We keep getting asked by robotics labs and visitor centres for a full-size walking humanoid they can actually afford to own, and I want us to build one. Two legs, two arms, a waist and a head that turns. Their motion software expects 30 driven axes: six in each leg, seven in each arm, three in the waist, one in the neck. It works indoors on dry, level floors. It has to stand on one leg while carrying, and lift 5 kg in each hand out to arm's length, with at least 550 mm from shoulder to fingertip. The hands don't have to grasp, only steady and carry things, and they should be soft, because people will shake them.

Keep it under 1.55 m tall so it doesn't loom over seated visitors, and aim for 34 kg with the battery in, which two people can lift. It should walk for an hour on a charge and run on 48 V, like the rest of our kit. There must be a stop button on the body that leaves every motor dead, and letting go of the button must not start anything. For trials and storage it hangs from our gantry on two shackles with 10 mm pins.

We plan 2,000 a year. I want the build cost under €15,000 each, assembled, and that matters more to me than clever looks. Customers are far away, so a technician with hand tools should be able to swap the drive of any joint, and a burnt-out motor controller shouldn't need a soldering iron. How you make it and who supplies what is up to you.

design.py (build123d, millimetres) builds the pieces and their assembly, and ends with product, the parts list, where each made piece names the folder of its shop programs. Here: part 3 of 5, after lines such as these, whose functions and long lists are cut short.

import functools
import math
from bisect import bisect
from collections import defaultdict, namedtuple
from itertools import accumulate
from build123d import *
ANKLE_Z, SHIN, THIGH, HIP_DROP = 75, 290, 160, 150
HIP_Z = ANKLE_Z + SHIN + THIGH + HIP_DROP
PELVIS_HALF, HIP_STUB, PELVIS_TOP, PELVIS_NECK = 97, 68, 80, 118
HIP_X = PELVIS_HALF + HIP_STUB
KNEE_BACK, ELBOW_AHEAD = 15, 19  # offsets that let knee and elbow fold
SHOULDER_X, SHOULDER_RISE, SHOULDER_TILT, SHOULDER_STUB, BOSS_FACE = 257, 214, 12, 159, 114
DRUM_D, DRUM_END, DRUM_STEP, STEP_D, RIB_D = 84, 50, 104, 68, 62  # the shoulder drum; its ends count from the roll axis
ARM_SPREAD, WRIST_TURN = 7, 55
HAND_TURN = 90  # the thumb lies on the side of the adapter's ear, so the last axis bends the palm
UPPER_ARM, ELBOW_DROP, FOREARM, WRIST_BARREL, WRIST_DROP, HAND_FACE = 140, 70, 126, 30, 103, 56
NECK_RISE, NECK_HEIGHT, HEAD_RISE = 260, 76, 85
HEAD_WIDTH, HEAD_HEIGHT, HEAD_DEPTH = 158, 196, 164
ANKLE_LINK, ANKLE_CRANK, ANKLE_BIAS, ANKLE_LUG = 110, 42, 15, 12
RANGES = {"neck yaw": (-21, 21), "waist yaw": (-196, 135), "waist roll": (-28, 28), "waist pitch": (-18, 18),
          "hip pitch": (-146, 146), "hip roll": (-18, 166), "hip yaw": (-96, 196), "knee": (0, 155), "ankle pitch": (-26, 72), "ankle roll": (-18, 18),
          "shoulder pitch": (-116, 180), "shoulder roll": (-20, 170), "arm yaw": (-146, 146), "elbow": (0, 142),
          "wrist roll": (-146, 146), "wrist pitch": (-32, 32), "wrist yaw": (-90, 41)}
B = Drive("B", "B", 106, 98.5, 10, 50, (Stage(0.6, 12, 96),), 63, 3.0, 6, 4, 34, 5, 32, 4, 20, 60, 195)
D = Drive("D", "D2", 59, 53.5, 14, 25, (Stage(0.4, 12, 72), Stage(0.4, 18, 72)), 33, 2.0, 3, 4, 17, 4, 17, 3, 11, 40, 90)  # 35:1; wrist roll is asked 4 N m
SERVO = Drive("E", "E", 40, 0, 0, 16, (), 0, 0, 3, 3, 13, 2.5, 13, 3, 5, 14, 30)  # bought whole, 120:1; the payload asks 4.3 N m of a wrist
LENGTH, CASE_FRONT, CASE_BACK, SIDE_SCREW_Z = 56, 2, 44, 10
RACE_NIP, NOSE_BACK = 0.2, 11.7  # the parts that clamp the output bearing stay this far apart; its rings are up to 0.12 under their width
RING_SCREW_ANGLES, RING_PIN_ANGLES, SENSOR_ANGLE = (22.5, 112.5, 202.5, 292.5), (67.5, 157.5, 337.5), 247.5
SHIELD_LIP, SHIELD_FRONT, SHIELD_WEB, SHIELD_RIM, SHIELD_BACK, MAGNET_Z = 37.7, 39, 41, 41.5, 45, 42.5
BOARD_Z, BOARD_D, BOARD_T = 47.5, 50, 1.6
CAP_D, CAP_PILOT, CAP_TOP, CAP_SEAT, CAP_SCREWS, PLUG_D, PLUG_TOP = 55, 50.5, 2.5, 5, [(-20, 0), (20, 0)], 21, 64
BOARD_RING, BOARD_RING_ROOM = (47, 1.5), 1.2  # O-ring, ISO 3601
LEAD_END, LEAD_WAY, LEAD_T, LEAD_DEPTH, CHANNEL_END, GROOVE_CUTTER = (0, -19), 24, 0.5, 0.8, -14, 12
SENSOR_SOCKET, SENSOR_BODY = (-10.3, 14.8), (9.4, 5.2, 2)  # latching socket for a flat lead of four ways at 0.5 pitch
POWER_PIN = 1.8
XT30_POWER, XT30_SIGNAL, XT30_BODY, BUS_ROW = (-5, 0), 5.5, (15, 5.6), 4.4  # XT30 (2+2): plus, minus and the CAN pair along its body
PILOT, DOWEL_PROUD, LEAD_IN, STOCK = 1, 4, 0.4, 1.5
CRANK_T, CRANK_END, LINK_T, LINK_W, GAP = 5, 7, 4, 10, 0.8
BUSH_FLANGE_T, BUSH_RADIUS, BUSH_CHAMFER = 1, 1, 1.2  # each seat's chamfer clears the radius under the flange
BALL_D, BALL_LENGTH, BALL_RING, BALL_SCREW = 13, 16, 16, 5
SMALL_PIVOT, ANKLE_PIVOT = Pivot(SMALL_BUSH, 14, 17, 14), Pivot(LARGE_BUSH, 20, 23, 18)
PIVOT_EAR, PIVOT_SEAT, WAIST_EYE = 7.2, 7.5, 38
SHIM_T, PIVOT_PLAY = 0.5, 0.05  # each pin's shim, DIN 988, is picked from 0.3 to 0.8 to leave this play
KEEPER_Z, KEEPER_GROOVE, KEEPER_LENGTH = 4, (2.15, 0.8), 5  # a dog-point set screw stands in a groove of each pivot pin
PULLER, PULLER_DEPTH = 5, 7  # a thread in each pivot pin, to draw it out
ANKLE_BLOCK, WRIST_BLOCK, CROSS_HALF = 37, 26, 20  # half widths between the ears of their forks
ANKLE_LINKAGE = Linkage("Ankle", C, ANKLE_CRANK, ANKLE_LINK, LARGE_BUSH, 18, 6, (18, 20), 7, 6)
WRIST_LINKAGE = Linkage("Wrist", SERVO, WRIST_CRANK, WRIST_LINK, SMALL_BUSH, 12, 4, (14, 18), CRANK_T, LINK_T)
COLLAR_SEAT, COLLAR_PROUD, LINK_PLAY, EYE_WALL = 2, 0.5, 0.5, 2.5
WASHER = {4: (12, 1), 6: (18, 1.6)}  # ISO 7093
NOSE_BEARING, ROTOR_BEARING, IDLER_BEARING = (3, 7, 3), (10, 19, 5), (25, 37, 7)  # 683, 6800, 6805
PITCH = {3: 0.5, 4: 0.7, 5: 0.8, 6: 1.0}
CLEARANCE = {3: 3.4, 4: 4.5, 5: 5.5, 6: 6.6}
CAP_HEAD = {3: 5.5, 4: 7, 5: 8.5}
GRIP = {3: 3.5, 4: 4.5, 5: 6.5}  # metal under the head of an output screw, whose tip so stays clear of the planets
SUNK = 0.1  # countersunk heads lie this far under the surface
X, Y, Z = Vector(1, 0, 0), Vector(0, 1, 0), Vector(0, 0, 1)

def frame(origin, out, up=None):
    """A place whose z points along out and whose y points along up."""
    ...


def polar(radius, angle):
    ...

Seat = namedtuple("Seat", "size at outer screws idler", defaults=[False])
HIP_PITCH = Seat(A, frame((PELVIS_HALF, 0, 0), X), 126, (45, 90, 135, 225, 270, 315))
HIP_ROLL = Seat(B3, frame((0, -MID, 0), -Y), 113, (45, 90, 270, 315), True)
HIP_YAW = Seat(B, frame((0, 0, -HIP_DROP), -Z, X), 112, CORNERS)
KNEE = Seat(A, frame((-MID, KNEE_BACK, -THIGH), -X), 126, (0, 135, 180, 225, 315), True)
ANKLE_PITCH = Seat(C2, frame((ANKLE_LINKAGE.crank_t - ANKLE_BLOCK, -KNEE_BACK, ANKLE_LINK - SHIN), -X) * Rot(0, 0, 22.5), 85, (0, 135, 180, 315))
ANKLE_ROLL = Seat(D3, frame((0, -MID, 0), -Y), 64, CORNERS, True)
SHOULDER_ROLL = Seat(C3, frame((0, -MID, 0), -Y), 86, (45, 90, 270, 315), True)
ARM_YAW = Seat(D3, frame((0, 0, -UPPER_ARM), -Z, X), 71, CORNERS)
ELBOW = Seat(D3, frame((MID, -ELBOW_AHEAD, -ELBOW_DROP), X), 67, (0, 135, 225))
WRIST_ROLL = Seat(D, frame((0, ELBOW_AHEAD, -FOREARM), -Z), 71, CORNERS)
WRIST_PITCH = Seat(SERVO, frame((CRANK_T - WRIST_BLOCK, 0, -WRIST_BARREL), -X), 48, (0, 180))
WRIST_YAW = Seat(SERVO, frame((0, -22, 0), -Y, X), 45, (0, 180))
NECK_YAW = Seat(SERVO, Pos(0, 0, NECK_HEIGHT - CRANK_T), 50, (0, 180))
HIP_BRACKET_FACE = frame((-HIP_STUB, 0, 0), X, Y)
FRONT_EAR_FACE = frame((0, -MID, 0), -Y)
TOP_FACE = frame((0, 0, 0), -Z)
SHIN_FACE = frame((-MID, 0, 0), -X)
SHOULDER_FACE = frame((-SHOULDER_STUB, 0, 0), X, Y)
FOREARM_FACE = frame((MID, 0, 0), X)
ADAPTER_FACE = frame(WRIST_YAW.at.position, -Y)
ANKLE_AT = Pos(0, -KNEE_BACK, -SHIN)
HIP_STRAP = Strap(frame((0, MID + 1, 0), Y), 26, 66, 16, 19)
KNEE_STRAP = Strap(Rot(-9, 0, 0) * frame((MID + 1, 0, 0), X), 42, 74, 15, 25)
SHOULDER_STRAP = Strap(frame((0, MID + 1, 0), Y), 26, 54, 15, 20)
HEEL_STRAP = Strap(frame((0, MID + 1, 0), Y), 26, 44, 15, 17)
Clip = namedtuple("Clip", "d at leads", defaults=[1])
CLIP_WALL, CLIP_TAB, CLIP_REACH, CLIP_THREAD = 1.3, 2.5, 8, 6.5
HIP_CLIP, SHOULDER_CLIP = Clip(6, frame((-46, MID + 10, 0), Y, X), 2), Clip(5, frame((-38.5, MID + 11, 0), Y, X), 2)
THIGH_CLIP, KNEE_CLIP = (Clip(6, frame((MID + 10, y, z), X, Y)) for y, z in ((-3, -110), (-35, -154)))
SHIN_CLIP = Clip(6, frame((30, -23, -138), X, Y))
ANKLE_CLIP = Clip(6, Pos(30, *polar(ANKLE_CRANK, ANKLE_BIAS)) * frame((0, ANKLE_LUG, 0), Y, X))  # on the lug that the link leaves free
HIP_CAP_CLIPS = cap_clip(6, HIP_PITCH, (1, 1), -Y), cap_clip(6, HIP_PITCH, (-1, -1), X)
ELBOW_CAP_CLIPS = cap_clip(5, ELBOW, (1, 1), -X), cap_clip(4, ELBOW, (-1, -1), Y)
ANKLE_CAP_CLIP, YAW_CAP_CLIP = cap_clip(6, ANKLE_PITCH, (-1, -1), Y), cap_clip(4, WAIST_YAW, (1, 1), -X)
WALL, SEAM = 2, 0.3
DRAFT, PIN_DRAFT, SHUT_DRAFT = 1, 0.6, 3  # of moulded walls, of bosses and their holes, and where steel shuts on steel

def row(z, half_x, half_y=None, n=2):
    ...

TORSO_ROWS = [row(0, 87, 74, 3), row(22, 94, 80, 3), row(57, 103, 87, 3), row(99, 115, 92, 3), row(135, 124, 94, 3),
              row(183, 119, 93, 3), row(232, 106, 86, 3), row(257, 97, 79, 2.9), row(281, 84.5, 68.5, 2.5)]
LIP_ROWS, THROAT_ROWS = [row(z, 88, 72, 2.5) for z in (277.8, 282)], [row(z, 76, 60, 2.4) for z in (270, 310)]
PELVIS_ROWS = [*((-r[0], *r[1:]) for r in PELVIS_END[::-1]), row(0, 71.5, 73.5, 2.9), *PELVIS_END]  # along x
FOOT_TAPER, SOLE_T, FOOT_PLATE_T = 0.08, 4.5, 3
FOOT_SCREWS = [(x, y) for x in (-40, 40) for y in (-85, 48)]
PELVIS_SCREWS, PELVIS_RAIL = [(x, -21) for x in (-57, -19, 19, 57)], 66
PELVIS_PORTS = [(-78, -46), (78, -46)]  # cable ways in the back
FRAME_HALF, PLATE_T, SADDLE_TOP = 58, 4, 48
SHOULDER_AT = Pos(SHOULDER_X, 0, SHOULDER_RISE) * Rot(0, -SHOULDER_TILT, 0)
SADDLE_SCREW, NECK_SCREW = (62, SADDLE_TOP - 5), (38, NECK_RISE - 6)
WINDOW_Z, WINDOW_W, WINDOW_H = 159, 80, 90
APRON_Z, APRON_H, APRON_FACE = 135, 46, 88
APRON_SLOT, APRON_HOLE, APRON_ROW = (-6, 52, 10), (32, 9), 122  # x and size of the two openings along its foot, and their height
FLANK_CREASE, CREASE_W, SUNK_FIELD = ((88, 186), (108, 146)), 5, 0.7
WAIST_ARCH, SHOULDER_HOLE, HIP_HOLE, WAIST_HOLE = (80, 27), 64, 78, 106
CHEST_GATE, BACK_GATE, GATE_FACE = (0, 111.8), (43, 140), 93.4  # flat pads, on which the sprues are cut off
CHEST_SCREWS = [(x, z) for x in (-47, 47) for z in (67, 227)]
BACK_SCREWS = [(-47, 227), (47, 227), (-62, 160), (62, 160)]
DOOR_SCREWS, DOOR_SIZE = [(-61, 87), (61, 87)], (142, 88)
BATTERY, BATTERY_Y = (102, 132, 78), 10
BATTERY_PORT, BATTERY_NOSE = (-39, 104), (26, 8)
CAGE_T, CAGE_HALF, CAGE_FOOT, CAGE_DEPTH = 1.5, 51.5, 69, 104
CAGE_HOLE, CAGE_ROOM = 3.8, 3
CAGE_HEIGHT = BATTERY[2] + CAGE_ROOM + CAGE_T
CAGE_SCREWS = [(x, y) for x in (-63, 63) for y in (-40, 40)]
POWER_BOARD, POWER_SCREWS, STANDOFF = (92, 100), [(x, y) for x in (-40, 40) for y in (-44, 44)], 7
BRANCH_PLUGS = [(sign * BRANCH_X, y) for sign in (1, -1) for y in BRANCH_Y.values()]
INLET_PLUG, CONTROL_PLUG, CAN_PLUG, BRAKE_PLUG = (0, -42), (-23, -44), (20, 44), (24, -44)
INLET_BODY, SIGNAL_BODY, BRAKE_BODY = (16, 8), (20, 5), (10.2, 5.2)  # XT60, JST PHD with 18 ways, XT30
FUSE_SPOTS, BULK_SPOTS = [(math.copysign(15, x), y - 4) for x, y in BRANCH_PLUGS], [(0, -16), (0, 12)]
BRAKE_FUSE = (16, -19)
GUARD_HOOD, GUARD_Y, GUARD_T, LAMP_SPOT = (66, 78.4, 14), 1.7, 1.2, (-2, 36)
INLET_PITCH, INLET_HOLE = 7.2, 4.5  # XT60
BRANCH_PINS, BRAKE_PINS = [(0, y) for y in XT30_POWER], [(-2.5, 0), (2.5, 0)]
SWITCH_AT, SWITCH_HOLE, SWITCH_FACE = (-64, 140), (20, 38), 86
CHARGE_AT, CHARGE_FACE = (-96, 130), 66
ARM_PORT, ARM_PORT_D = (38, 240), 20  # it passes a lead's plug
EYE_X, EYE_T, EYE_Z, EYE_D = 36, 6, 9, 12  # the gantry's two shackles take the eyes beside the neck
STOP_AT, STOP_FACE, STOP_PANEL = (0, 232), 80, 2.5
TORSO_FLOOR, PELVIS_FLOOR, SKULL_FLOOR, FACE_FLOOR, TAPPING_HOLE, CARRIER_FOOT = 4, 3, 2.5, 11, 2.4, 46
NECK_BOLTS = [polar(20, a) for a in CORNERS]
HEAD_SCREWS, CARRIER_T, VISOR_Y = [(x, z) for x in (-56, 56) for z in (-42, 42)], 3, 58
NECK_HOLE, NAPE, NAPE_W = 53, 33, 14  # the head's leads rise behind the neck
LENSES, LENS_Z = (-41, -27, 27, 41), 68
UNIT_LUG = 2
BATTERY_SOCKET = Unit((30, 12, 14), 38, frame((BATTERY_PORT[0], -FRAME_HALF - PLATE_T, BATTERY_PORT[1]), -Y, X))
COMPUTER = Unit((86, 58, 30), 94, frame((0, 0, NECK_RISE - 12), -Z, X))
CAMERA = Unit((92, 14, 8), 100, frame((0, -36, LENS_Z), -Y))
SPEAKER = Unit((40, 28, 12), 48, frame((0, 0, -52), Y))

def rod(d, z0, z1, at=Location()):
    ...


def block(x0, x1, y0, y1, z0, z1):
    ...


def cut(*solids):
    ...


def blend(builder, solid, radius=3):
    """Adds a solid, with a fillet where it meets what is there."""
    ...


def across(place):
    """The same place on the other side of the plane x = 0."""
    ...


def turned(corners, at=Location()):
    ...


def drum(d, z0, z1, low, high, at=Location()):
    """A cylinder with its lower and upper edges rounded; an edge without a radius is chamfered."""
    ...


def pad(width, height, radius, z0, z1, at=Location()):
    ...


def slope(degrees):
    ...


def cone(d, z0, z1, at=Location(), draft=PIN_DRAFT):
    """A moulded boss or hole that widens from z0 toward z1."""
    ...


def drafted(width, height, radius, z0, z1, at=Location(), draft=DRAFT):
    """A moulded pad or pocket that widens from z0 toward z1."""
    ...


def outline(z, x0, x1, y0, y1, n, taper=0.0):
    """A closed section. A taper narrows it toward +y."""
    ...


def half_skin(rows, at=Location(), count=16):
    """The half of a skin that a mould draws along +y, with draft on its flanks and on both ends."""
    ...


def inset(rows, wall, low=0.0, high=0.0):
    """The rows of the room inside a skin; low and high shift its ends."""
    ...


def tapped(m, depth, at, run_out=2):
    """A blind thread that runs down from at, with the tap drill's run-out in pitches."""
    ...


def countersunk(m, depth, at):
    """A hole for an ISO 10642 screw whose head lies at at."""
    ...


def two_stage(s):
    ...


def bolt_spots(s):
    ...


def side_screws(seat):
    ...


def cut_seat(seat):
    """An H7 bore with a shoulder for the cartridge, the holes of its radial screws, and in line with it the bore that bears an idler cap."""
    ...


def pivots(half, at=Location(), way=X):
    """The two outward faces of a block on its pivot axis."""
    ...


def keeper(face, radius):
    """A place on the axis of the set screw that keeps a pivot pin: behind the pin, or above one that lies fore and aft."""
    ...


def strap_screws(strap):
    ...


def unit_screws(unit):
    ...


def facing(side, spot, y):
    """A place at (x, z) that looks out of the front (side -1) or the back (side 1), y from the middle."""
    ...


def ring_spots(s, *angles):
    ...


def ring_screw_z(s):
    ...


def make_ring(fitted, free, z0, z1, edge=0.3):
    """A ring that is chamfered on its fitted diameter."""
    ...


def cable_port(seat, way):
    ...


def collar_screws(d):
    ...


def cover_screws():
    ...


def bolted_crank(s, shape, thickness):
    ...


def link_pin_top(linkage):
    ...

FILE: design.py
def make_battery_cage():
    leg, top = CAGE_HALF + CAGE_T, CAGE_HEIGHT
    half = [(CAGE_HALF, top - CAGE_T), (CAGE_HALF, 0), (CAGE_FOOT, 0), (CAGE_FOOT, CAGE_T), (leg, CAGE_T), (leg, top)]
    with BuildPart() as part:
        with BuildSketch(Plane.XZ) as sketch:
            Polygon(*half, *((-x, z) for x, z in half[::-1]), align=None)
            for corners, radius in (((half[0], half[4]), CAGE_T), ((half[1], half[5]), 2 * CAGE_T)):
                fillet([v for v in sketch.vertices() if (round(abs(v.X), 2), round(v.Y, 2)) in corners], radius)
        extrude(amount=CAGE_DEPTH / 2, both=True)
        with Locations(*CAGE_SCREWS):
            Hole(CAGE_HOLE / 2)
        with Locations(*POWER_SCREWS):
            Hole(CLEARANCE[3] / 2)
    return part.part


def neck_hollow():
    return turned([(0, -4), (66, -4), (50, 4), (44, 17), (44, 24), (SERVO.d - 2 * STOCK, 28), (SERVO.d - 2 * STOCK, NECK_HEIGHT), (0, NECK_HEIGHT)])


def neck_casting():
    """A bridge between the frame plates, with the hollow column that holds the head's drive, and two lifting eyes below the shells' rim."""
    with BuildPart() as part:
        top = NECK_YAW.at.position.Z - CASE_FRONT
        add(pad(88, 2 * FRAME_HALF, 2, -12, 0))
        cut(block(-50, 50, -42, 42, -13, -3.5), *(pad(24, 106, 3, -13, -3.5, Pos(x, 0)) for x in (-19, 19)))
        add(turned([(0, -1), (72, -1), (56, 6), (NECK_YAW.outer, 18), (NECK_YAW.outer, top, 0.6), (0, top)]))
        for x in (EYE_X, -EYE_X - EYE_T):
            with BuildSketch(Plane.YZ.offset(x)) as eye:
                Polygon((-48, -1), (48, -1), (8, EYE_Z + EYE_D), (-8, EYE_Z + EYE_D), align=None)
                fillet(eye.vertices().group_by(Axis.Y)[-1], 12)
            extrude(amount=EYE_T)
        cut(neck_hollow())
        cut(rod(NAPE_W - 2, -13, 20, Pos(0, NAPE + 3)))
    return part.part


def lifting_eyes():
    return pivots(EYE_X + EYE_T, Pos(0, 0, EYE_Z))


def make_neck():
    with BuildPart() as part:
        add(neck_casting())
        cut(*(rod(EYE_D, -EYE_T, 0, at) for at in lifting_eyes()))
        cut(*(tapped(4, 9.2, facing(side, (x * NECK_SCREW[0], NECK_SCREW[1] - NECK_RISE), FRAME_HALF)) for side in (-1, 1) for x in (-1, 1)))
        cut_seat(NECK_YAW)
        cut(*(tapped(3, 7.5, Pos(0, 0, -NECK_RISE) * at) for at in unit_screws(COMPUTER)))
    return part.part


def head_plate_outline():
    with BuildSketch() as sketch:
        Circle(NECK_YAW.outer / 2)
    return sketch.sketch


def make_head_plate():
    with BuildPart() as part:
        add(bolted_crank(SERVO, head_plate_outline(), CRANK_T))
        with Locations(*NECK_BOLTS):
            Hole(1.5)
    return part.part


# ================================================================ shells
# Each pair of half shells is drawn as its rear half, and turned round for the front.
def turn_to(side):
    return Rot(0, 0, 0 if side > 0 else 180)


def keep_between(y0, y1):
    add(block(-300, 300, y0, y1, -300, 400), mode=Mode.INTERSECT)


def inward(origin, way):
    """A place on the parting that looks into a rear half shell, turned so that a face across it has draft."""
    return frame(origin, (way + Y * slope(DRAFT)).normalized(), way.cross(Y))


def add_inside(solids, clip):
    """Bosses and ribs, which end in the middle of a shell's wall."""
    add([piece for solid in solids for piece in (solid & clip).solids()])


def tapping_hole(depth, at):
    """A cored hole for a 2.9 mm tapping screw, down from at."""
    return cone(TAPPING_HOLE - 2 * depth * slope(PIN_DRAFT), -depth, 0, at)


def wells(places, floor):
    return [cone(6.6, floor, 95, at) for at in places]


def add_wells(places, clip, floor, hole=CLEARANCE[3]):
    """Bosses that reach in from a shell's wall, each cored from the outside down to the floor that its screw passes."""
    add_inside([cone(9.6, 0, 90, at) for at in places], clip)
    cut(*wells(places, floor))
    cut(*(rod(hole, -1, floor + 1, at) for at in places))


@functools.cache
def torso_skin(wall=0.0, side=1):
    return half_skin(inset(TORSO_ROWS, wall, -wall, -wall / 2), turn_to(side))


def shoulder_bosses():
    return [inward(point(at, -sign * BOSS_FACE, 0, 0), Vector(along(at, -X * sign))) for at, sign in ((SHOULDER_AT, 1), (across(SHOULDER_AT), -1))]


def boss_rooms(grow=0.0):
    steps = [(SHOULDER_HOLE, -50), (SHOULDER_HOLE, WALL), (80, WALL, 2), (86, 23), (118, 43), (119, 62)]
    return [turned([(0, -50), *((d + 2 * grow, z - grow, *edge) for d, z, *edge in steps), (0, 62)], at) for at in shoulder_bosses()]


def torso_wells(side, spots):
    return [facing(side, spot, FRAME_HALF + PLATE_T) for spot in spots]


@functools.cache
def torso_shell():
    """A half with its share of the shoulder bosses and the neck opening, and with the window."""
    with BuildPart() as part:
        add(torso_skin())
        add([turned([(0, 0), (84, 0, 3), (90, 22), (122, 42), (124, 56), (0, 56)], at) for at in shoulder_bosses()])
        add([drum(16, 0, 9, 2.5, 0, inward((96 * sign, 0, 20), -X * sign)) for sign in (1, -1)])  # the pads low on its flanks
        add(half_skin(LIP_ROWS, count=2))
        keep_between(SEAM, 200)
        cut(torso_skin(WALL))
        cut(*boss_rooms())
        cut(half_skin(THROAT_ROWS, count=2), pad(WINDOW_W, WINDOW_H, 3, 0, 120, facing(1, (0, WINDOW_Z), 0)))
    return part.part

def chest_recesses():
    """For the switch and the charge socket, and the sunk band across the window, in front of the pack's leads."""
    return [drafted(SWITCH_HOLE[0] + 3.8, SWITCH_HOLE[1] + 3.8, 1.5, -2, 20, facing(-1, SWITCH_AT, SWITCH_FACE)),
            cone(15, 0, 30, facing(-1, CHARGE_AT, CHARGE_FACE), DRAFT),
            drafted(WINDOW_W + 0.2, WINDOW_H + 0.2, 3.1, 0, 12, facing(-1, (0, WINDOW_Z), APRON_FACE), SHUT_DRAFT)]


def make_chest_shell():
    switch, socket, clip = facing(-1, SWITCH_AT, SWITCH_FACE), facing(-1, CHARGE_AT, CHARGE_FACE), torso_skin(WALL / 2, -1)
    with BuildPart() as part:
        add(turn_to(-1) * torso_shell())
        with BuildSketch(Plane.XZ), Locations((0, -2)):
            Ellipse(*WAIST_ARCH)
        extrude(amount=120, mode=Mode.SUBTRACT)
        add_wells(torso_wells(-1, CHEST_SCREWS), clip, TORSO_FLOOR)
        add_inside([drafted(SWITCH_HOLE[0] + 7.4, SWITCH_HOLE[1] + 7.4, 3, -4, 20, switch), cone(18.6, -2, 30, socket, DRAFT),
                    drafted(WINDOW_W + 2 * WALL, APRON_H, 1, -WALL, 12, facing(-1, (0, APRON_Z), APRON_FACE))], clip)
        add(pad(9, 2.6, 1, -1.2, 0, facing(-1, CHEST_GATE, GATE_FACE)))
        cut(*chest_recesses())
        cut(pad(*SWITCH_HOLE, 0.5, -6, 0, switch), rod(8.5, -4, 1, socket))
        with BuildSketch(Plane.XZ.offset(FRAME_HALF - 12)):  # vents and service holes
            with Locations((-49, 171), (49, 171)):
                SlotOverall(16, 10, rotation=90)
            with Locations((-20, 97), (APRON_HOLE[0], APRON_ROW)):
                Circle(APRON_HOLE[1] / 2)
            with Locations((APRON_SLOT[0], APRON_ROW)):
                SlotOverall(*APRON_SLOT[1:])
            with Locations(*((x, z) for x in (-75, 75) for z in (40, 63))):
                Circle(3)
            with Locations((0, WINDOW_Z)), GridLocations(24, WINDOW_H + 12, 3, 2):
                Circle(2)
            with Locations((0, 99), (-42, 91), (-72, 112), (-56, 112)):
                Circle(2)
        extrude(amount=60, mode=Mode.SUBTRACT)
        with BuildPart(mode=Mode.SUBTRACT):  # the slanted crease in front of each shoulder boss
            with BuildSketch(Plane.XZ.offset(FRAME_HALF - 20)):
                SlotArc(Edge.make_line(*FLANK_CREASE), CREASE_W)
                mirror(about=Plane.YZ)
            extrude(amount=50)
            cut(torso_skin(SUNK_FIELD, -1))
    return part.part


def door_outline(gap):
    return drafted(DOOR_SIZE[0] + gap, DOOR_SIZE[1] + gap, 10, 0, 40, facing(1, (0, DOOR_SCREWS[0][1]), FRAME_HALF))


def arm_ports():
    """Where the arms' leads leave the back shell."""
    return [rod(ARM_PORT_D, 0, 120, at) for at in pivots(80, Pos(0, *ARM_PORT))]


def stop_recess():
    return cone(34, 0, 12, facing(1, STOP_AT, STOP_FACE), SHUT_DRAFT)


def make_back_shell():
    """Its openings are."""
    stop, clip = facing(1, STOP_AT, STOP_FACE), torso_skin(WALL / 2)
    with BuildPart() as part:
        add(torso_shell())
        add_wells(torso_wells(1, BACK_SCREWS), clip, TORSO_FLOOR)
        add_inside([cone(38, -STOP_PANEL, 12, stop, SHUT_DRAFT)], clip)
        add(pad(3, 9, 1, -1.6, 0, facing(1, BACK_GATE, GATE_FACE)))
        cut(stop_recess())
        cut(rod(16.4, -STOP_PANEL, 0, stop))  # 16 mm panel hole
        cut(door_outline(1), *arm_ports())
    return part.part


def make_battery_door():
    """Its two ribs hold the pack in its cage."""
    middle, clip = DOOR_SCREWS[0][1], torso_skin(WALL / 2)
    with BuildPart() as part:
        add(torso_shell())
        add(door_outline(0), mode=Mode.INTERSECT)
        add_inside([drafted(1.2, 48, 0.4, 0, 30, facing(1, (x, middle), BATTERY_Y + BATTERY[1] / 2), PIN_DRAFT) for x in (-36, 36)], clip)
        add_wells(torso_wells(1, DOOR_SCREWS), clip, TORSO_FLOOR)
        cut(*(pad(52, 3, 1.4, 0, 40, facing(1, (0, middle + z), 70)) for z in range(-28, 13, 8)))
    return part.part


@functools.cache
def pelvis_skin(wall=0.0, side=1):
    return half_skin(inset(PELVIS_ROWS, wall, wall, -wall), turn_to(side) * frame((0, 0, 0), X, Y), count=44)


def pelvis_collar(wall=0.0):
    return drum(PELVIS_NECK - 2 * wall, wall, 60 + wall, 4 - wall, 1, inward((0, 0, PELVIS_TOP - 3.5), -Z))


def pelvis_openings(grow=0.0):
    return [rod(WAIST_HOLE + 2 * grow, 50, 120), rod(HIP_HOLE + 2 * grow, -140, 140, frame((0, 0, 0), X, Y))]


@functools.cache
def pelvis_shell():
    with BuildPart() as part:
        add([pelvis_skin(), pelvis_collar()])
        keep_between(SEAM, 200)
        for room in (pelvis_skin(WALL), pelvis_collar(WALL), *pelvis_openings()):
            cut(room)
    return part.part


def pelvis_wells(side):
    return [facing(side, spot, PELVIS_RAIL) for spot in PELVIS_SCREWS]


def pelvis_ports():
    return [drafted(30, 15, 7.4, 0, 50, facing(1, spot, 28), SHUT_DRAFT) for spot in PELVIS_PORTS]


def make_pelvis_cover(side):
    with BuildPart() as part:
        add(turn_to(side) * pelvis_shell())
        add_wells(pelvis_wells(side), pelvis_skin(WALL / 2, side), PELVIS_FLOOR)
        if side < 0:
            cut(pad(82, 22, 5, 0, 30, facing(side, (0, 16), 60)) - pelvis_skin(SUNK_FIELD, side))  # the sunk badge field
        else:
            cut(*pelvis_ports())
    return part.part


@functools.cache
def head_skin(wall=0.0, side=1):
    """Half of a rounded box, lofted from the parting to the front or the back of the head."""
    rows = []
    for angle in range(0, 85, 7):
        c, s = polar(1, angle)
        full = (c ** 2.8 + s ** 2.8) ** (1 / 2.8)
        y = (HEAD_DEPTH / 2 - wall) * s / full
        rows.append(row(y, *((size / 2 - wall - y * slope(DRAFT)) * c / full for size in (HEAD_WIDTH, HEAD_HEIGHT)), 3.3))
    return facing(side, (0, 0), 0) * Solid.make_loft([outline(*r) for r in rows])


def neck_opening(grow=0.0):
    with BuildPart() as part:
        with BuildSketch(Plane.XY.offset(-70)):
            Circle(NECK_HOLE / 2 + grow)
            with Locations((0, NAPE / 2)):
                SlotCenterToCenter(NAPE, NAPE_W + 2 * grow, rotation=90)
        extrude(amount=-60)
    return part.part


def head_shell(side, y0, y1):
    with BuildPart() as part:
        add(head_skin(0, side))
        keep_between(side * y0, side * y1)
        cut(head_skin(WALL, side))
        cut(neck_opening())
    return part.part


def head_wells(side):
    return [facing(side, spot, CARRIER_T * (side < 0)) for spot in HEAD_SCREWS]


def make_face_shell():
    """The visor hides its ledge, and the mouths of its four screw bosses."""
    clip = head_skin(WALL / 2, -1) & block(-100, 100, -VISOR_Y, 0, -120, 120)
    with BuildPart() as part:
        add(head_shell(-1, SEAM, VISOR_Y))
        add_inside([block(-100, 100, -VISOR_Y, WALL - VISOR_Y, -120, 120)], head_skin(WALL / 2, -1))
        cut(pad(98, 148, 13, -5, 5, facing(-1, (0, 0), VISOR_Y)))
        add_wells(head_wells(-1), clip, FACE_FLOOR, TAPPING_HOLE)
    return part.part


def make_visor():
    with BuildPart() as part:
        add(head_shell(-1, VISOR_Y, 100))
        cut(*(rod(8, 0, 60, facing(-1, (x, LENS_Z), 40)) for x in LENSES))
        cut(pad(30, 9, 4, 0, 60, facing(-1, (0, LENS_Z), 40)) - head_skin(SUNK_FIELD, -1))  # the sunk field between the lenses
    return part.part


def make_skull_shell():
    with BuildPart() as part:
        add(head_shell(1, SEAM, 100))
        add_wells(head_wells(1), head_skin(WALL / 2), SKULL_FLOOR)
        cut(*(pad(40, 2.5, 1.2, 40, 100, SPEAKER.at * Pos(0, y)) for y in range(-12, 13, 6)))  # loudspeaker slots
    return part.part


def carrier_foot():
    """It thins toward both ends, by the draft."""
    reach, top = CARRIER_FOOT / 2, CARRIER_T + 0.25 - HEAD_RISE
    low = top - reach * slope(PIN_DRAFT)
    with BuildPart() as part:
        with BuildSketch(Plane.YZ):
            Polygon((-reach, -HEAD_RISE), (reach, -HEAD_RISE), (reach, low), (0, top), (-reach, low), align=None)
        extrude(amount=reach + 4, both=True)
    return part.part


def carrier_moulding():
    top, reach = CARRIER_T - HEAD_RISE, CARRIER_FOOT / 2
    with BuildPart() as part:
        add(pad(136, 2 * HEAD_RISE - 2, 34, 0, CARRIER_T, facing(-1, (0, 0), 0)))
        add(carrier_foot())
        for x in (-reach, reach):  # gussets, against a knock on the head
            for y, width, height in ((-1, 2.4, 52), (1 - reach, 1.6, 3)):
                with BuildSketch(Plane(facing(-1, (x, top - 1), -y))):
                    Rectangle(width, height, align=(Align.CENTER, Align.MIN))
            loft(ruled=True)
        cut(pad(92, 84, 12, 0, CARRIER_T, facing(-1, (0, 14), 0)))
        for at in unit_screws(CAMERA):
            add(cone(7.4, 0, at.position.Y, at))
            cut(cone(4, -FACE_FLOOR, at.position.Y, at), tapping_hole(FACE_FLOOR + 1, at))
        for at in unit_screws(SPEAKER):
            add(cone(6, -10.5, 0, at))
            cut(tapping_hole(9, at))
        cut(*(rod(CLEARANCE[3], 0, CARRIER_T, facing(-1, spot, 0)) for spot in HEAD_SCREWS))
    return part.part


def carrier_screws():
    return [Pos(*spot, CARRIER_T - HEAD_RISE) for spot in NECK_BOLTS]


def make_head_carrier():
    with BuildPart() as part:
        add(carrier_moulding())
        cut(*(countersunk(3, CARRIER_T, at) for at in carrier_screws()))
    return part.part


def make_power_board():
    with BuildPart() as part:
        with BuildSketch():
            Rectangle(*POWER_BOARD)
            with Locations(*POWER_SCREWS):
                Circle(1.6, mode=Mode.SUBTRACT)
            with Locations(INLET_PLUG), GridLocations(INLET_PITCH, 0, 2, 1):
                Circle(INLET_HOLE / 2, mode=Mode.SUBTRACT)
            with Locations(*BRANCH_PLUGS), Locations(*BRANCH_PINS):
                Circle(POWER_PIN / 2, mode=Mode.SUBTRACT)
            with Locations(BRAKE_PLUG), Locations(*BRAKE_PINS):
                Circle(POWER_PIN / 2, mode=Mode.SUBTRACT)
        extrude(amount=BOARD_T)
    return part.part


def make_board_guard():
    """It covers the power board under the open window; only plugs, fuse heads and sleeved capacitors stand through it."""
    (width, depth, height), hood = GUARD_HOOD, Pos(0, GUARD_Y)
    with BuildPart() as part:
        add(pad(*POWER_BOARD, 2, 0, GUARD_T))
        blend(part, drafted(width, depth, 3, height, GUARD_T / 2, hood, PIN_DRAFT), GUARD_T / 2)
        cut(drafted(width - 2 * GUARD_T, depth - 2 * GUARD_T, 2, height - GUARD_T, -1, hood, PIN_DRAFT))
        fillet(part.edges().group_by(Axis.Z)[-1], 1.5 * GUARD_T)
        fillet(part.faces().filter_by(Plane.XY).sort_by(Axis.Z)[-2].edges(), GUARD_T / 2)
        with BuildSketch():
            for (across_x, across_y), spots in ((INLET_BODY, [INLET_PLUG]), (SIGNAL_BODY, [CONTROL_PLUG, CAN_PLUG]), (BRAKE_BODY, [BRAKE_PLUG]),
                                                (XT30_BODY[::-1], BRANCH_PLUGS), ((12, 4.5), [*FUSE_SPOTS, BRAKE_FUSE])):
                with Locations(*spots):
                    Rectangle(across_x + 0.8, across_y + 0.8)
            with Locations(*BULK_SPOTS):
                Circle(7.25)
            with Locations(LAMP_SPOT):
                Circle(2)
            with Locations(*POWER_SCREWS):
                Circle(CLEARANCE[3] / 2)
        extrude(amount=height, mode=Mode.SUBTRACT)
    return part.part


def pin_profile(pivot, dish=None):
    """A pivot pin, from the face of the block that it carries; the waist's pair have wide, dished heads."""
    core, seat, shank, journal, shoulder = PULLER - PITCH[PULLER], PIVOT_SEAT, pivot.shank + 0.04, pivot.bush.bore - 0.03, SHIM_T + PIVOT_PLAY
    plain = [(core, seat + 1.5), (pivot.head, seat + 1.5, 0.6)]
    dished = [(core, seat + 2.5), (16, seat + 2.5), (16, seat + 3.5, 0.5), (dish, seat + 3.5, 0.6), (dish, seat + 1), (pivot.head, seat + 1)]
    return [*(dished if dish else plain), (pivot.head, seat), (shank, seat), (shank, shoulder, 0.3),
            (journal, shoulder), (journal, -pivot.bush.length, 0.4), (core, -pivot.bush.length)]


def pin_mouth(pivot, dish=None):
    return Pos(0, 0, pin_profile(pivot, dish)[0][1])


def make_pivot_pin(pivot, dish=None):
    with BuildPart() as part:
        add(turned(pin_profile(pivot, dish)))
        cut(rod(PULLER, -PULLER_DEPTH, 0, pin_mouth(pivot, dish)))
        width, depth = KEEPER_GROOVE
        cut(rod(pivot.head, KEEPER_Z - width / 2, KEEPER_Z + width / 2) - rod(pivot.shank - 2 * depth, 0, PIVOT_SEAT))
    return part.part


# ================================================================ other bought parts
def make_screw(standard, m, length):
    """ISO 4762 cap, ISO 7380 button, ISO 10642 countersunk and pan-head tapping screws."""
    top, head = {"ISO4762": (m, [(CAP_HEAD.get(m), m), (CAP_HEAD.get(m), 0), (m, 0)]),
                 "ISO7380": (0.55 * m, [(m, 0.55 * m), (1.6 * m, 0.33 * m), (1.9 * m, 0), (m, 0)]),
                 "ISO10642": (0, [(2.24 * m, 0), (m, -0.62 * m)]),
                 "TAPPING": (2.4, [(5.5, 2.4, 1), (5.5, 0), (m, 0)])}[standard]
    tip = [(m, 2.3 - length), (0.6, -length)] if standard == "TAPPING" else [(m, -length)]
    with BuildPart() as part:
        add(turned([(0, top), *head, *tip, (0, -length)]))
        with BuildSketch(Plane.XY.offset(top)):
            RegularPolygon(({3: 2.5, 4: 3, 5: 4} if standard == "ISO4762" else {4: 2.5, 6: 4}).get(m, 2) / 2, 6, major_radius=False)
        extrude(amount=-0.4 * m, mode=Mode.SUBTRACT)
    return part.part


def make_washer(bore, d, thickness):
    return turned([(bore, 0), (d, 0), (d, thickness), (bore, thickness)])


def make_shim(pivot):
    return make_washer(pivot.bush.bore + 0.05, pivot.shim, SHIM_T)


def make_set_screw():
    with BuildPart() as part:
        add(turned([(0, 0), (3, 0, 0.3), (3, 1 - KEEPER_LENGTH), (2, 1 - KEEPER_LENGTH), (2, -KEEPER_LENGTH), (0, -KEEPER_LENGTH)]))
        with BuildSketch():
            RegularPolygon(0.75, 6, major_radius=False)
        extrude(amount=-2, mode=Mode.SUBTRACT)
    return part.part


def make_flanged_bush(bush):
    bore, outside = bush.bore + 0.02, bush.d + 0.05
    with BuildPart() as part:
        add(turned([(bore, 0), (bush.flange, 0), (bush.flange, -BUSH_FLANGE_T), (outside, -BUSH_FLANGE_T), (outside, -bush.length, 0.3), (bore, -bush.length)]))
        under, mouth = (level.sort_by(SortBy.RADIUS)[0] for level in part.edges().filter_by(GeomType.CIRCLE).group_by(Axis.Z)[-2:])
        fillet(under, BUSH_RADIUS)
        fillet(mouth, BUSH_RADIUS + BUSH_FLANGE_T)
    return part.part


def make_cable_clip(d, leads=1):
    """Drawn as it sits, closed on its leads."""
    with BuildPart() as part:
        with BuildSketch(Plane.YZ):
            with Locations((-4, 0)):
                Rectangle(CLIP_REACH + 3 + d * (leads - 1), CLIP_TAB, align=Align.MIN)
            with Locations((CLIP_REACH + d * (leads - 1) / 2, d / 2 + CLIP_WALL)):
                for wall, mode in ((CLIP_WALL, Mode.ADD), (0, Mode.SUBTRACT)):
                    SlotOverall(d * leads + 2 * wall, d + 2 * wall, mode=mode)
        extrude(amount=4, both=True)
        Hole(CLEARANCE[3] / 2)
    return part.part


def make_ball_ring():
    with BuildPart() as part:
        add(make_ring(BALL_RING + 0.02, 8, -LINK_T / 2, LINK_T / 2))
        Sphere(BALL_D / 2 + 0.03, mode=Mode.SUBTRACT)
    return part.part


def make_ball():
    """Its spacers flare out to feet that bear the link's overhang."""
    half = [(8, 5.6), (12, 7), (12, BALL_LENGTH / 2), (0, BALL_LENGTH / 2)]
    with BuildPart() as part:
        Sphere(BALL_D / 2)
        add(turned([*half, *((d, -z) for d, z in half[::-1])]))
        Hole(BALL_SCREW / 2 + 0.05)
    return part.part


def battery_contacts(tip, at=Location()):
    """Plus, the charging pair and minus; they slide into sprung sleeves in the pack."""
    return [rod(d, tip, 0, at * Pos(x, 0)) for x, d in ((-8, 3.5), (-2.2, 2), (2.2, 2), (8, 3.5))]


def make_unit(unit):
    """A boxed unit with a lug at each end."""
    length, width, height = unit.size
    with BuildPart() as part:
        add([pad(length, width, 2, 0, height), pad(unit.span + 8, 9, 4, 0, UNIT_LUG)])
        with GridLocations(unit.span, 0, 2, 1):
            Hole(CLEARANCE[3] / 2)
        if unit is CAMERA:
            add([rod(7, height, 26, Pos(x, 0)) for x in LENSES])
        if unit is BATTERY_SOCKET:
            add(pad(*BATTERY_NOSE, 2, -PLATE_T - 10, 0))
            chamfer(part.edges().group_by(Axis.Z)[0], 1.2)
            add(battery_contacts(-PLATE_T - 18))
        if unit is COMPUTER:
            with Locations((0, 0, height)), GridLocations(0, 5, 1, 9):
                Box(60, 2.5, 10, mode=Mode.SUBTRACT)
    return part.part


def make_battery():
    port = Pos(0, -BATTERY_Y, -SADDLE_TOP) * BATTERY_SOCKET.at
    with BuildPart() as part:
        Box(*BATTERY, align=(Align.CENTER, Align.CENTER, Align.MIN))
        fillet(part.edges().filter_by(Axis.Y), 4)
        cut(pad(56, 16, 5, -10, 0, facing(1, (0, 30), BATTERY[1] / 2)))  # finger grip
        cut(pad(BATTERY_NOSE[0] + 1, BATTERY_NOSE[1] + 1, 2, -PLATE_T - 11, 0, port))
        cut(*battery_contacts(-PLATE_T - 20, port))
    return part.part


def make_foam(size):
    """Drawn as it sits, squeezed by a third."""
    return pad(*size[:2], 2, 0, size[2] * 2 / 3)


def make_main_switch():
    width, height = SWITCH_HOLE
    with BuildPart() as part:
        add([pad(width - 0.4, height - 0.4, 0.5, -14, -2), pad(width + 3, height + 3, 1.5, -2, 0), pad(width - 4, height - 6, 2, 0, 2.5)])
        add(pad(6, height + 1.4, 0.4, -6, -4.05))
    return part.part


def make_stop_button():
    return turned([(0, 21), (30, 21, 3), (30, 12), (14, 10), (14, 4), (22, 4), (22, 0), (16, 0), (16, -14), (15, -14), (15, -26), (0, -26)])


def make_charge_socket():
    return turned([(0, -7), (5.6, -7), (5.6, 2), (11, 2, 0.4), (11, 0), (8, 0), (8, -14), (0, -14)])


def make_nut(m, across_flats, height):
    with BuildPart() as part:
        with BuildSketch():
            RegularPolygon(across_flats / 2, 6, major_radius=False)
            Circle(m / 2, mode=Mode.SUBTRACT)
        extrude(amount=height)
    return part.part


def make_slug(d, length):
    return turned([(0, 0), (d, 0, 0.25), (d, length), (0, length)])


def make_plug(width, depth, height):
    with BuildPart() as part:
        Box(width, depth, height, align=(Align.CENTER, Align.CENTER, Align.MIN))
        chamfer(part.edges().filter_by(Axis.Z).group_by(Axis.Y)[0], 1.2)
    return part.part


# ================================================================ assembly: places, joins, joints and order
places, bodies, links, sockets = defaultdict(list), defaultdict(list), {}, {}
joins, joints, couples, loops, drives, tools, order, cables = [], [], [], [], [], [], [], []
bodies["pelvis"] = []
Cartridge = namedtuple("Cartridge", "name motor cap")


def put(piece, place, body):
    places[piece].append(place)
    bodies[body].append(f"{piece}-{len(places[piece])}")
    return bodies[body][-1]


def copies(piece, shape):
    return [place * shape for place in places[piece]]


def along(place, way=Z):
    return [round(v, 6) for v in (place * Pos(way)).position - place.position]


def point(place, *spot):
    return [round(v, 4) for v in (place * Pos(*spot or (0, 0, 0))).position]


def step(names, place, way=Z, travel=30):
    return {"put": [names] if isinstance(names, str) else list(names), "from": along(place, way), "travel": travel}


def group(name, steps, place, way=Z, travel=70):
    return [{"group": name, "steps": steps}, step("@" + name, place, way, travel)]


def screw_in(piece, spots, body):
    """Steps that drive screws along their own axes; those that point the same way share a step."""
    # Every screw in metal is set with medium-strength thread locker, which no join names
    ways = defaultdict(list)
    for at in spots:
        ways[tuple(along(at))].append(put(piece, at, body))
    return [{"put": names, "from": list(way), "travel": 20} for way, names in ways.items()]


def hinge(name, on, moves, place, span=None, way=Z):
    joints.append({"name": name, "type": "hinge", "on": on, "moves": moves, "at": point(place), "axis": along(place, way)})
    if span:
        joints[-1]["range"] = list(span)


def drive(joint, cartridge, size, torque=1.0, speed=1.0, **more):
    drives.append({"joint": joint, "by": cartridge.motor, "rated": round(size.rated * torque, 1), "peak": round(size.peak * torque, 1),
                   "speed": round(size.rpm * 6 * speed), "brake": False, **more})


def bearing(kind, place, outer_body, inner_body, seat, journal=None):
    """Without a journal, the inner ring is the floating one."""
    outer, inner = put(f"{kind} outer", place, outer_body), put(f"{kind} inner", place, inner_body)
    joins.append([outer, seat, "press"])
    if journal:
        joins.append([inner, journal, "press"])
    return outer, inner


def build_cartridge(name, s, at, out, fixed, moving, idler):
    """One drive, built aside: its case lies at at, its output is turned to out.

    It has two encoders: the output's sensor tells which turn the rotor is in, and the rotor's gives the fine angle, so it knows its place at switching on.
    """
    rotor, k, g = f"{name} rotor", s.name, s.gears
    case, ring, stator, shield = (put(piece, at, fixed) for piece in (f"Case {k}", f"Ring gear {g}", f"Stator {k}", f"End shield {k}"))
    flange, carrier = (put(piece, out, moving) for piece in (f"Output flange {k}", f"Planet carrier {g}"))
    bell, magnets, sun = (put(piece, at, rotor) for piece in (f"Rotor bell {k}", f"Rotor {k}", f"Sun gear {g}"))
    poles = put(f"Output magnet {k}", out, moving)
    sensor = put("Output sensor", at * Pos(*ring_spots(s, SENSOR_ANGLE)[0], ring_screw_z(s)), fixed)
    cushion, gap_pad = put("Board ring", at * Pos(0, 0, -BOARD_Z - BOARD_T - BOARD_RING_ROOM / 2), fixed), put("Gap pad", at, fixed)
    target = put("Encoder magnet", at * Pos(0, 0, -MAGNET_Z - 2.5), rotor)
    board = put("Driver board", at * frame((0, 0, -BOARD_Z), -Z), fixed)
    plug, cap = put("Bus plug long" if idler else "Bus plug", at, fixed), put("Idler cap" if idler else "Driver cap", at, fixed)
    retainer, header = put("Retaining ring", at, fixed), put("Motor plug", at * Pos(*LEAD_END, LEAD_DEPTH - CASE_BACK), fixed)
    ports = [put(piece, at * Pos(*spot, -BOARD_Z), fixed) for piece, spot in (("Motor socket", LEAD_END), ("Sensor socket", SENSOR_SOCKET))]
    race = bearing(f"Output bearing {k}", at, fixed, moving, case, flange)
    nose = bearing("Nose bearing", at * Pos(0, 0, -NOSE_BACK), moving, rotor, flange)
    tail = bearing("Rotor bearing", at * Pos(0, 0, -SHIELD_FRONT - ROTOR_BEARING[2]), fixed, rotor, shield, bell)
    joins.extend([[carrier, flange, "press"], [stator, ring, "glue"], [magnets, bell, "glue"], [poles, flange, "glue"], [sensor, case, "glue"],
                  [sun, bell, "press"], [target, bell, "glue"], [shield, case, "press"], [header, shield, "press"], [gap_pad, cap, "glue"],
                  *([socket, board, "solder"] for socket in (plug, *ports))])
    joins.append([tail[0], shield, "glue"])  # retaining compound, so that the ring can't creep in the warm shield
    stages = [put(f"First stage {g}", at, f"{name} stage")] if two_stage(s) else []
    train = [(rotor, sun), *((f"{name} stage", stage) for stage in stages), (name, carrier)]
    # A gear maker supplies each set to order, hardened and with needle rollers in its planets; teeth and needles are undrawn
    couples.extend({"follows": fast[0], "drive": slow[0], "ratio": 1 + gears.ring / gears.sun, "between": [fast[1], slow[1]], "unit": True}
                   for fast, slow, gears in zip(train, train[1:], s.stages))
    cartridge_leads(s, at, fixed)
    # The rotor is pressed into the shield's bearing on the bench, with the inner ring backed; pressing the shield home then loads neither bearing.
    spinner = group(rotor, [{"put": [bell]}, step(sun, at), step(magnets, at), step(target, at, -Z)], at, Z, 20)
    steps = [{"put": [case]}, step(race, at, -Z, 50), step(flange, at), step(poles, at), step(nose, at, -Z, 50), step(carrier, at, -Z, 60),
             step(ring, at, -Z, 50), *screw_in("Cap screw M3x10", [at * Pos(*spot, ring_screw_z(s)) for spot in ring_spots(s, *RING_SCREW_ANGLES)], fixed),
             step(sensor, at), *(step(stage, at, -Z, 40) for stage in stages), step(stator, at, -Z, 40),
             *group(f"{name} shield", [{"put": [shield]}, step(tail, at), step(retainer, at), *spinner], at, -Z, 50), step(header, at, -Z),
             *group(f"{name} board", [{"put": [board]}, step(ports, at), step(plug, at, -Z)], at, -Z, 30),
             *group(f"{name} cap", [{"put": [cap]}, step(gap_pad, at), step(cushion, at)], at, -Z, 30),
             *screw_in("Countersunk M3x16", [at * frame((*spot, SUNK - LENGTH), -Z) for spot in CAP_SCREWS], fixed)]
    return Cartridge(name, [stator, magnets], cap), steps


def fit_drive(name, seat, link, out, fixed, moving, span, sense=1, clips=()):
    """Slides a drive into its seat in a link, with its leads clipped to its cap, screws it fast and lists its joint."""
    s, at = seat.size, link * seat.at
    hinge(name, fixed, moving, at, span, Z * sense)
    if s is SERVO:
        motor = [put("Wrist servo case", at, fixed), put("Wrist servo output", out, moving)]
        cartridge, steps = Cartridge(name, motor, None), [{"put": motor}]
    else:
        cartridge, steps = build_cartridge(name, s, at, out, fixed, moving, seat.idler)
        for body in (f"{name} rotor", f"{name} stage")[:len(s.stages)]:
            hinge(body, fixed, body, at, way=Z * sense)
    sockets[name] = fixed, at, cartridge.cap
    for clip in clips:
        steps += clip_on(clip, link, fixed, "Button screw M3x5")
    order.extend(group(f"{name} drive", steps, at))
    screw = "Countersunk M4x10" if s.side_screw == 4 else "Countersunk M3x10" if seat.outer - s.d > 7 else "Countersunk M3x8"
    order.extend(screw_in(screw, [link * spot for spot in side_screws(seat)], fixed))
    return cartridge


def fit_link(piece, link, s, face, body):
    """Sets a link on the dowels of an output and screws it on."""
    links[body] = link
    copy = put(piece, link, body)
    order.append(step(copy, link * face, travel=12))
    bolt_on(s, link * face, body)
    return copy


def bolt_on(s, face, body):
    screw = {3: "Cap screw M3x10", 4: "Cap screw M4x18", 5: "Cap screw M5x20"}[s.bolt]
    order.extend(screw_in(screw, [face * Pos(*spot, GRIP[s.bolt]) for spot in bolt_spots(s)], body))


def fit_strap(piece, at, name, body):
    """The idler bearing is pressed into the strap on the bench; its inner ring slides onto the cap, where a ring nut holds it."""
    fixed, drive_at, cap = sockets[name]
    copy = put(piece, at, body)
    rings = bearing("Idler bearing", drive_at * frame((0, 0, -LENGTH - 1), -Z), body, fixed, copy)
    nut_at = drive_at * frame((0, 0, -LENGTH - 1 - IDLER_BEARING[2]), -Z)
    nut = put("Idler nut", nut_at, fixed)
    joins.append([nut, cap, "glue"])  # low-strength thread locker, which the spanner breaks
    order.extend(group(f"{name} strap", [{"put": [copy]}, step(rings, at, -Z)], at, travel=30))
    order.append(step(nut, nut_at, travel=12))


def screw_strap(strap, at, body):
    order.extend(screw_in("Cap screw M4x12", [at * spot * Pos(0, 0, 5) for spot in strap_screws(strap)], body))


def fit_grommet(link, body, seat, d, radius, way=Y):
    at = links[body] * cable_port(seat, way) * Pos(0, 0, radius)
    grommet = put(f"Cable grommet {d}", at, body)
    joins.append([grommet, link, "glue"])
    order.append(step(grommet, at, travel=10))


def clip_on(clip, link, body, screw="Button screw M3x8"):
    at, piece = link * clip.at, f"{'Twin' if clip.leads > 1 else 'Cable'} clip {clip.d}"
    return [step(put(piece, at, body), at, travel=10), *screw_in(screw, [at * Pos(0, 0, CLIP_TAB)], body)]


def fit_clips(body, *clips):
    for clip in clips:
        order.extend(clip_on(clip, links[body], body))


def fit_pivot(block_copy, fork_copy, faces, block_body, fork_body, way, pin="Pivot pin", pivot=SMALL_PIVOT):
    """A block with a bush in each side goes between a fork's ears; two pins are pressed in, each with its shim, and a set screw keeps each."""
    bore = pivot.bush.bore
    pins, bushes = [put(pin, at, fork_body) for at in faces], [put(f"Flanged bush {bore}", at, block_body) for at in faces]
    joins.extend([*([p, fork_copy, "press"] for p in pins), *([bush, block_copy, "press"] for bush in bushes)])
    seated = [step(bush, at) for bush, at in zip(bushes, faces)]
    order.extend(group(block_body, [{"put": [block_copy]}, *seated], *way) if way else [*seated, step(fork_copy, Location(), travel=60)])
    for p, at in zip(pins, faces):
        shim = put(f"Shim {bore}", at * Pos(0, 0, PIVOT_PLAY), fork_body)
        order.extend(group(f"shimmed {p}", [{"put": [p]}, step(shim, at, -Z, 10)], at, travel=20))
    order.extend(screw_in("Set screw M3x5", [keeper(at, pivot.shank / 2 - KEEPER_GROOVE[1] + KEEPER_LENGTH) for at in faces], fork_body))


def screw_crank(s, out, body, thickness=CRANK_T):
    screw = f"Countersunk M4x{13 + thickness}" if s.bolt == 4 else "Countersunk M3x10"
    order.extend(screw_in(screw, [out * Pos(*spot, thickness - SUNK) for spot in bolt_spots(s)], body))


def fit_parallelogram(linkage, out, down, crank, block_body):
    """A crank on a drive's output, and the link that carries its turn down to a block."""
    link_body, m, flange, top = crank.replace("crank", "link"), linkage.screw, COLLAR_PROUD + LINK_PLAY / 2, link_pin_top(linkage)
    at = frame(point(out, 0, -linkage.throw, linkage.crank_t), Vector(along(out)), Vector(down))
    order.append(step(put(f"{linkage.name} crank", out, crank), out))
    screw_crank(linkage.size, out, crank, linkage.crank_t)
    eyes = {crank: at, block_body: at * Pos(0, linkage.length)}
    order.append(step([put(f"{linkage.name} link pin", eye, body) for body, eye in eyes.items()], at))
    link = put(f"{linkage.name} link", at * frame((0, 0, flange + BUSH_FLANGE_T + linkage.link_t), -Z), link_body)
    bushes = [put(f"Flanged bush {linkage.bush.bore}", eye * frame((0, 0, flange), -Z), link_body) for eye in eyes.values()]
    joins.extend([bush, link, "press"] for bush in bushes)
    order.extend(group(link_body, [{"put": [link]}, step(bushes, at, -Z)], at, travel=20))
    for (body, eye), length in zip(eyes.items(), linkage.screw_lengths):
        order.append(step(put(f"Washer M{m}", eye * Pos(0, 0, top), body), at))
        order.extend(screw_in(f"Button screw M{m}x{length}", [eye * Pos(0, 0, top + WASHER[m][1])], body))
    hinge(link_body, crank, link_body, at)
    loops.append({"between": [link_body, block_body], "at": point(eyes[block_body]), "axis": along(at)})


class Side:
    """Turns what is drawn for the left side into the places of one side."""

    def __init__(self, name, sign):
        self.name, self.title, self.sign = name, name.title(), sign

    def __call__(self, thing):
        if isinstance(thing, str):
            return f"{self.name} {thing}"
        if isinstance(thing, Clip):
            return thing._replace(at=self(thing.at))
        if isinstance(thing, Seat):
            return thing._replace(at=self(thing.at), screws=tuple(a if self.sign > 0 else 180 - a for a in thing.screws))
        return thing if self.sign > 0 else across(thing)


SIDES = Side("left", 1), Side("right", -1)


def joint(name, seat, parent, piece, link, face, body, span, sense, strap=None, clips=()):
    """A direct joint: the drive in one link, and the next link on its output."""
    cartridge = fit_drive(name, seat, links[parent], link * face, parent, body, span, sense, clips)
    drive(name, cartridge, seat.size)
    copy = fit_link(piece, link, seat.size, face, body) if piece else None
    if strap:
        strap_piece, shape, at = strap
        fit_strap(strap_piece, at, name, body)
        screw_strap(shape, at, body)
    return copy


def build_aside(name, piece, rest):
    """A limb is completed on the bench, by the steps from rest on, before its first link goes on the robot."""
    root = [f"{piece}-{len(places[piece])}"]
    first = next(k for k, entry in enumerate(order) if entry.get("put") == root)
    order[first:] = [{"group": name, "steps": [{"put": root}, *order[rest:]]}, order[first] | {"put": ["@" + name]}, *order[first + 1:rest]]

def build_leg(side):
    hip = side(Pos(HIP_X, 0, HIP_Z))
    turn = Rot(0, 0 if side.sign > 0 else 180, 0)
    thigh = hip * Pos(0, 0, -HIP_DROP)
    shin = thigh * Pos(0, KNEE_BACK, -THIGH)
    ankle = shin * ANKLE_AT
    joint(side("hip pitch"), side(HIP_PITCH), "pelvis", "Hip bracket", hip * turn, HIP_BRACKET_FACE, side("hip"), RANGES["hip pitch"], -side.sign,
          clips=map(side, HIP_CAP_CLIPS))
    links[side("hip")] = hip
    yoke = joint(side("hip roll"), side(HIP_ROLL), side("hip"), "Hip yoke", hip, FRONT_EAR_FACE, side("yoke"), RANGES["hip roll"], side.sign,
                 ("Hip strap", HIP_STRAP, hip * HIP_STRAP.at))
    fit_clips(side("hip"), side(HIP_CLIP))
    rest = len(order)
    fit_grommet(yoke, side("yoke"), HIP_YAW, 6, HIP_YAW.outer / 2)
    joint(side("hip yaw"), HIP_YAW, side("yoke"), f"{side.title} thigh", thigh, TOP_FACE, side("thigh"), RANGES["hip yaw"], -side.sign)
    fork = joint(side("knee"), side(KNEE), side("thigh"), f"{side.title} shin", shin, side(SHIN_FACE), side("shin"), RANGES["knee"], -side.sign,
                 ("Knee strap", KNEE_STRAP, shin * side(KNEE_STRAP.at)))
    fit_clips(side("thigh"), side(THIGH_CLIP), side(KNEE_CLIP))
    fit_clips(side("shin"), side(SHIN_CLIP))
    out = shin * side(frame(ANKLE_PITCH.at.position, -X, -Vector(0, *polar(1, ANKLE_BIAS))))
    cartridge = fit_drive(side("ankle crank"), side(ANKLE_PITCH), shin, out, side("shin"), side("ankle crank"), None, side.sign, [side(ANKLE_CAP_CLIP)])
    links[side("ankle")] = ankle
    fit_pivot(put("Ankle block", ankle, side("ankle")), fork, pivots(ANKLE_BLOCK, ankle), side("ankle"), side("shin"), (ankle, -Z), "Ankle pin", ANKLE_PIVOT)
    hinge(side("ankle pitch"), side("shin"), side("ankle"), ankle, RANGES["ankle pitch"], -X)
    drive(side("ankle pitch"), cartridge, ANKLE_PITCH.size)
    fit_parallelogram(ANKLE_LINKAGE, out, along(shin, -Z), side("ankle crank"), side("ankle"))
    fit_in_block(side("ankle roll"), ANKLE_ROLL, side("ankle"), FRONT_EAR_FACE, side("foot"), RANGES["ankle roll"], side.sign)
    fit_strap("Heel strap", ankle * HEEL_STRAP.at, side("ankle roll"), side("foot"))
    foot, shell, sole = (put(piece, ankle, side("foot")) for piece in ("Foot frame", "Foot shell", "Sole"))
    joins.append([sole, foot, "glue"])
    screws = screw_in("Tapping screw", [ankle * frame((*spot, SOLE_T - ANKLE_Z), -Z) for spot in FOOT_SCREWS], side("foot"))
    order.extend([{"group": side("foot"), "steps": [{"put": [foot]}, step(shell, ankle, travel=110), *screws, step(sole, ankle, -Z)]},
                  {"put": ["@" + side("foot")], "path": [[0, -5.5, 0], [0, 0, -70]]}])
    bolt_on(D, ankle * FRONT_EAR_FACE, side("foot"))
    screw_strap(HEEL_STRAP, ankle * HEEL_STRAP.at, side("foot"))
    fit_clips(side("ankle"), side(ANKLE_CLIP))
    build_aside(side("leg"), "Hip yoke", rest)


def fit_in_block(name, seat, parent, face, body, span, sense):
    """The drive in a pivoted block is screwed in before the block goes into its fork."""
    first = len(order)
    joint(name, seat, parent, None, links[parent], face, body, span, sense)
    next(entry for entry in order if entry.get("group") == parent)["steps"].extend(order[first:])
    del order[first:]


def build_arm(side):
    stub = links["torso"] * side(SHOULDER_AT)
    turn = Rot(0, 0 if side.sign > 0 else 180, 0)
    arm = Pos(stub.position) * Rot(0, -ARM_SPREAD * side.sign, 0)
    elbow = arm * Pos(0, 0, -UPPER_ARM)
    forearm = elbow * Pos(0, -ELBOW_AHEAD, -ELBOW_DROP)
    fork_at = forearm * Pos(0, ELBOW_AHEAD, -FOREARM) * Rot(0, 0, -WRIST_TURN * side.sign)
    wrist = fork_at * Pos(0, 0, -WRIST_DROP)
    collar_at = stub * Rot(0, 0, 0 if side.sign > 0 else 180)
    bracket, collar = put("Shoulder bracket", stub * turn, side("shoulder")), put("Shoulder collar", collar_at, side("shoulder"))
    screws = screw_in("Countersunk M3x8", [collar_at * at for at in collar_screws(STEP_D - 2 * SUNK)], side("shoulder"))
    order.extend(group(side("shoulder"), [{"put": [bracket]}, step(collar, collar_at, -X, 120), *screws], collar_at, X, 20))
    bolt_on(B, stub * turn * SHOULDER_FACE, side("shoulder"))
    links[side("shoulder")] = stub
    upper = joint(side("shoulder roll"), side(SHOULDER_ROLL), side("shoulder"), "Upper arm", arm, FRONT_EAR_FACE, side("upper arm"),
                  [end - ARM_SPREAD for end in RANGES["shoulder roll"]], side.sign,
                  ("Shoulder strap", SHOULDER_STRAP, arm * SHOULDER_STRAP.at))
    fit_clips(side("shoulder"), side(SHOULDER_CLIP))
    order.append(step(put(f"{side.title} shoulder cover", arm, side("upper arm")), arm, -Y))
    order.extend(screw_in("Button screw M3x8", [arm * at * Pos(0, 0, SKULL_FLOOR) for at in cover_screws()], side("upper arm")))
    rest = len(order)
    fit_grommet(upper, side("upper arm"), ARM_YAW, 5, ARM_YAW.outer / 2)
    joint(side("arm yaw"), ARM_YAW, side("upper arm"), f"{side.title} elbow", elbow, TOP_FACE, side("elbow housing"), RANGES["arm yaw"], side.sign)
    sleeve = joint(side("elbow"), side(ELBOW), side("elbow housing"), f"{side.title} forearm", forearm, side(FOREARM_FACE), side("forearm"),
                   RANGES["elbow"], -side.sign, clips=map(side, ELBOW_CAP_CLIPS))
    fit_grommet(sleeve, side("forearm"), WRIST_ROLL, 4, 38, -X * side.sign)
    fork = joint(side("wrist roll"), WRIST_ROLL, side("forearm"), f"{side.title} wrist fork", fork_at, TOP_FACE, side("wrist fork"),
                 [end - WRIST_TURN for end in RANGES["wrist roll"]], side.sign)
    out = fork_at * side(frame(WRIST_PITCH.at.position, -X, -Y))
    cartridge = fit_drive(side("wrist crank"), side(WRIST_PITCH), fork_at, out, side("wrist fork"), side("wrist crank"), None, side.sign)
    links[side("wrist")] = wrist
    fit_pivot(put("Wrist block", wrist, side("wrist")), fork, pivots(WRIST_BLOCK, wrist), side("wrist"), side("wrist fork"), (wrist, -Z))
    hinge(side("wrist pitch"), side("wrist fork"), side("wrist"), wrist, RANGES["wrist pitch"], -X)
    drive(side("wrist pitch"), cartridge, SERVO)
    fit_parallelogram(WRIST_LINKAGE, out, along(wrist, -Z), side("wrist crank"), side("wrist"))
    fit_in_block(side("wrist yaw"), WRIST_YAW, side("wrist"), ADAPTER_FACE, side("hand"), RANGES["wrist yaw"], side.sign)
    palm = wrist * Rot(0, 0, HAND_TURN * side.sign)
    adapter, hand = put("Hand adapter", wrist, side("hand")), put(f"{side.title} hand", palm, side("hand"))
    joins.append([hand, adapter, "glue"])
    order.extend(group(side("hand"), [{"put": [adapter]}, step(hand, wrist, -Z, 70)], wrist, -Y, 20))
    bolt_on(SERVO, wrist * ADAPTER_FACE, side("hand"))
    build_aside(side("arm"), "Upper arm", rest)
    tools.append({"on": hand, "at": point(palm, 0, 18, -85), "payload_kg": 5})
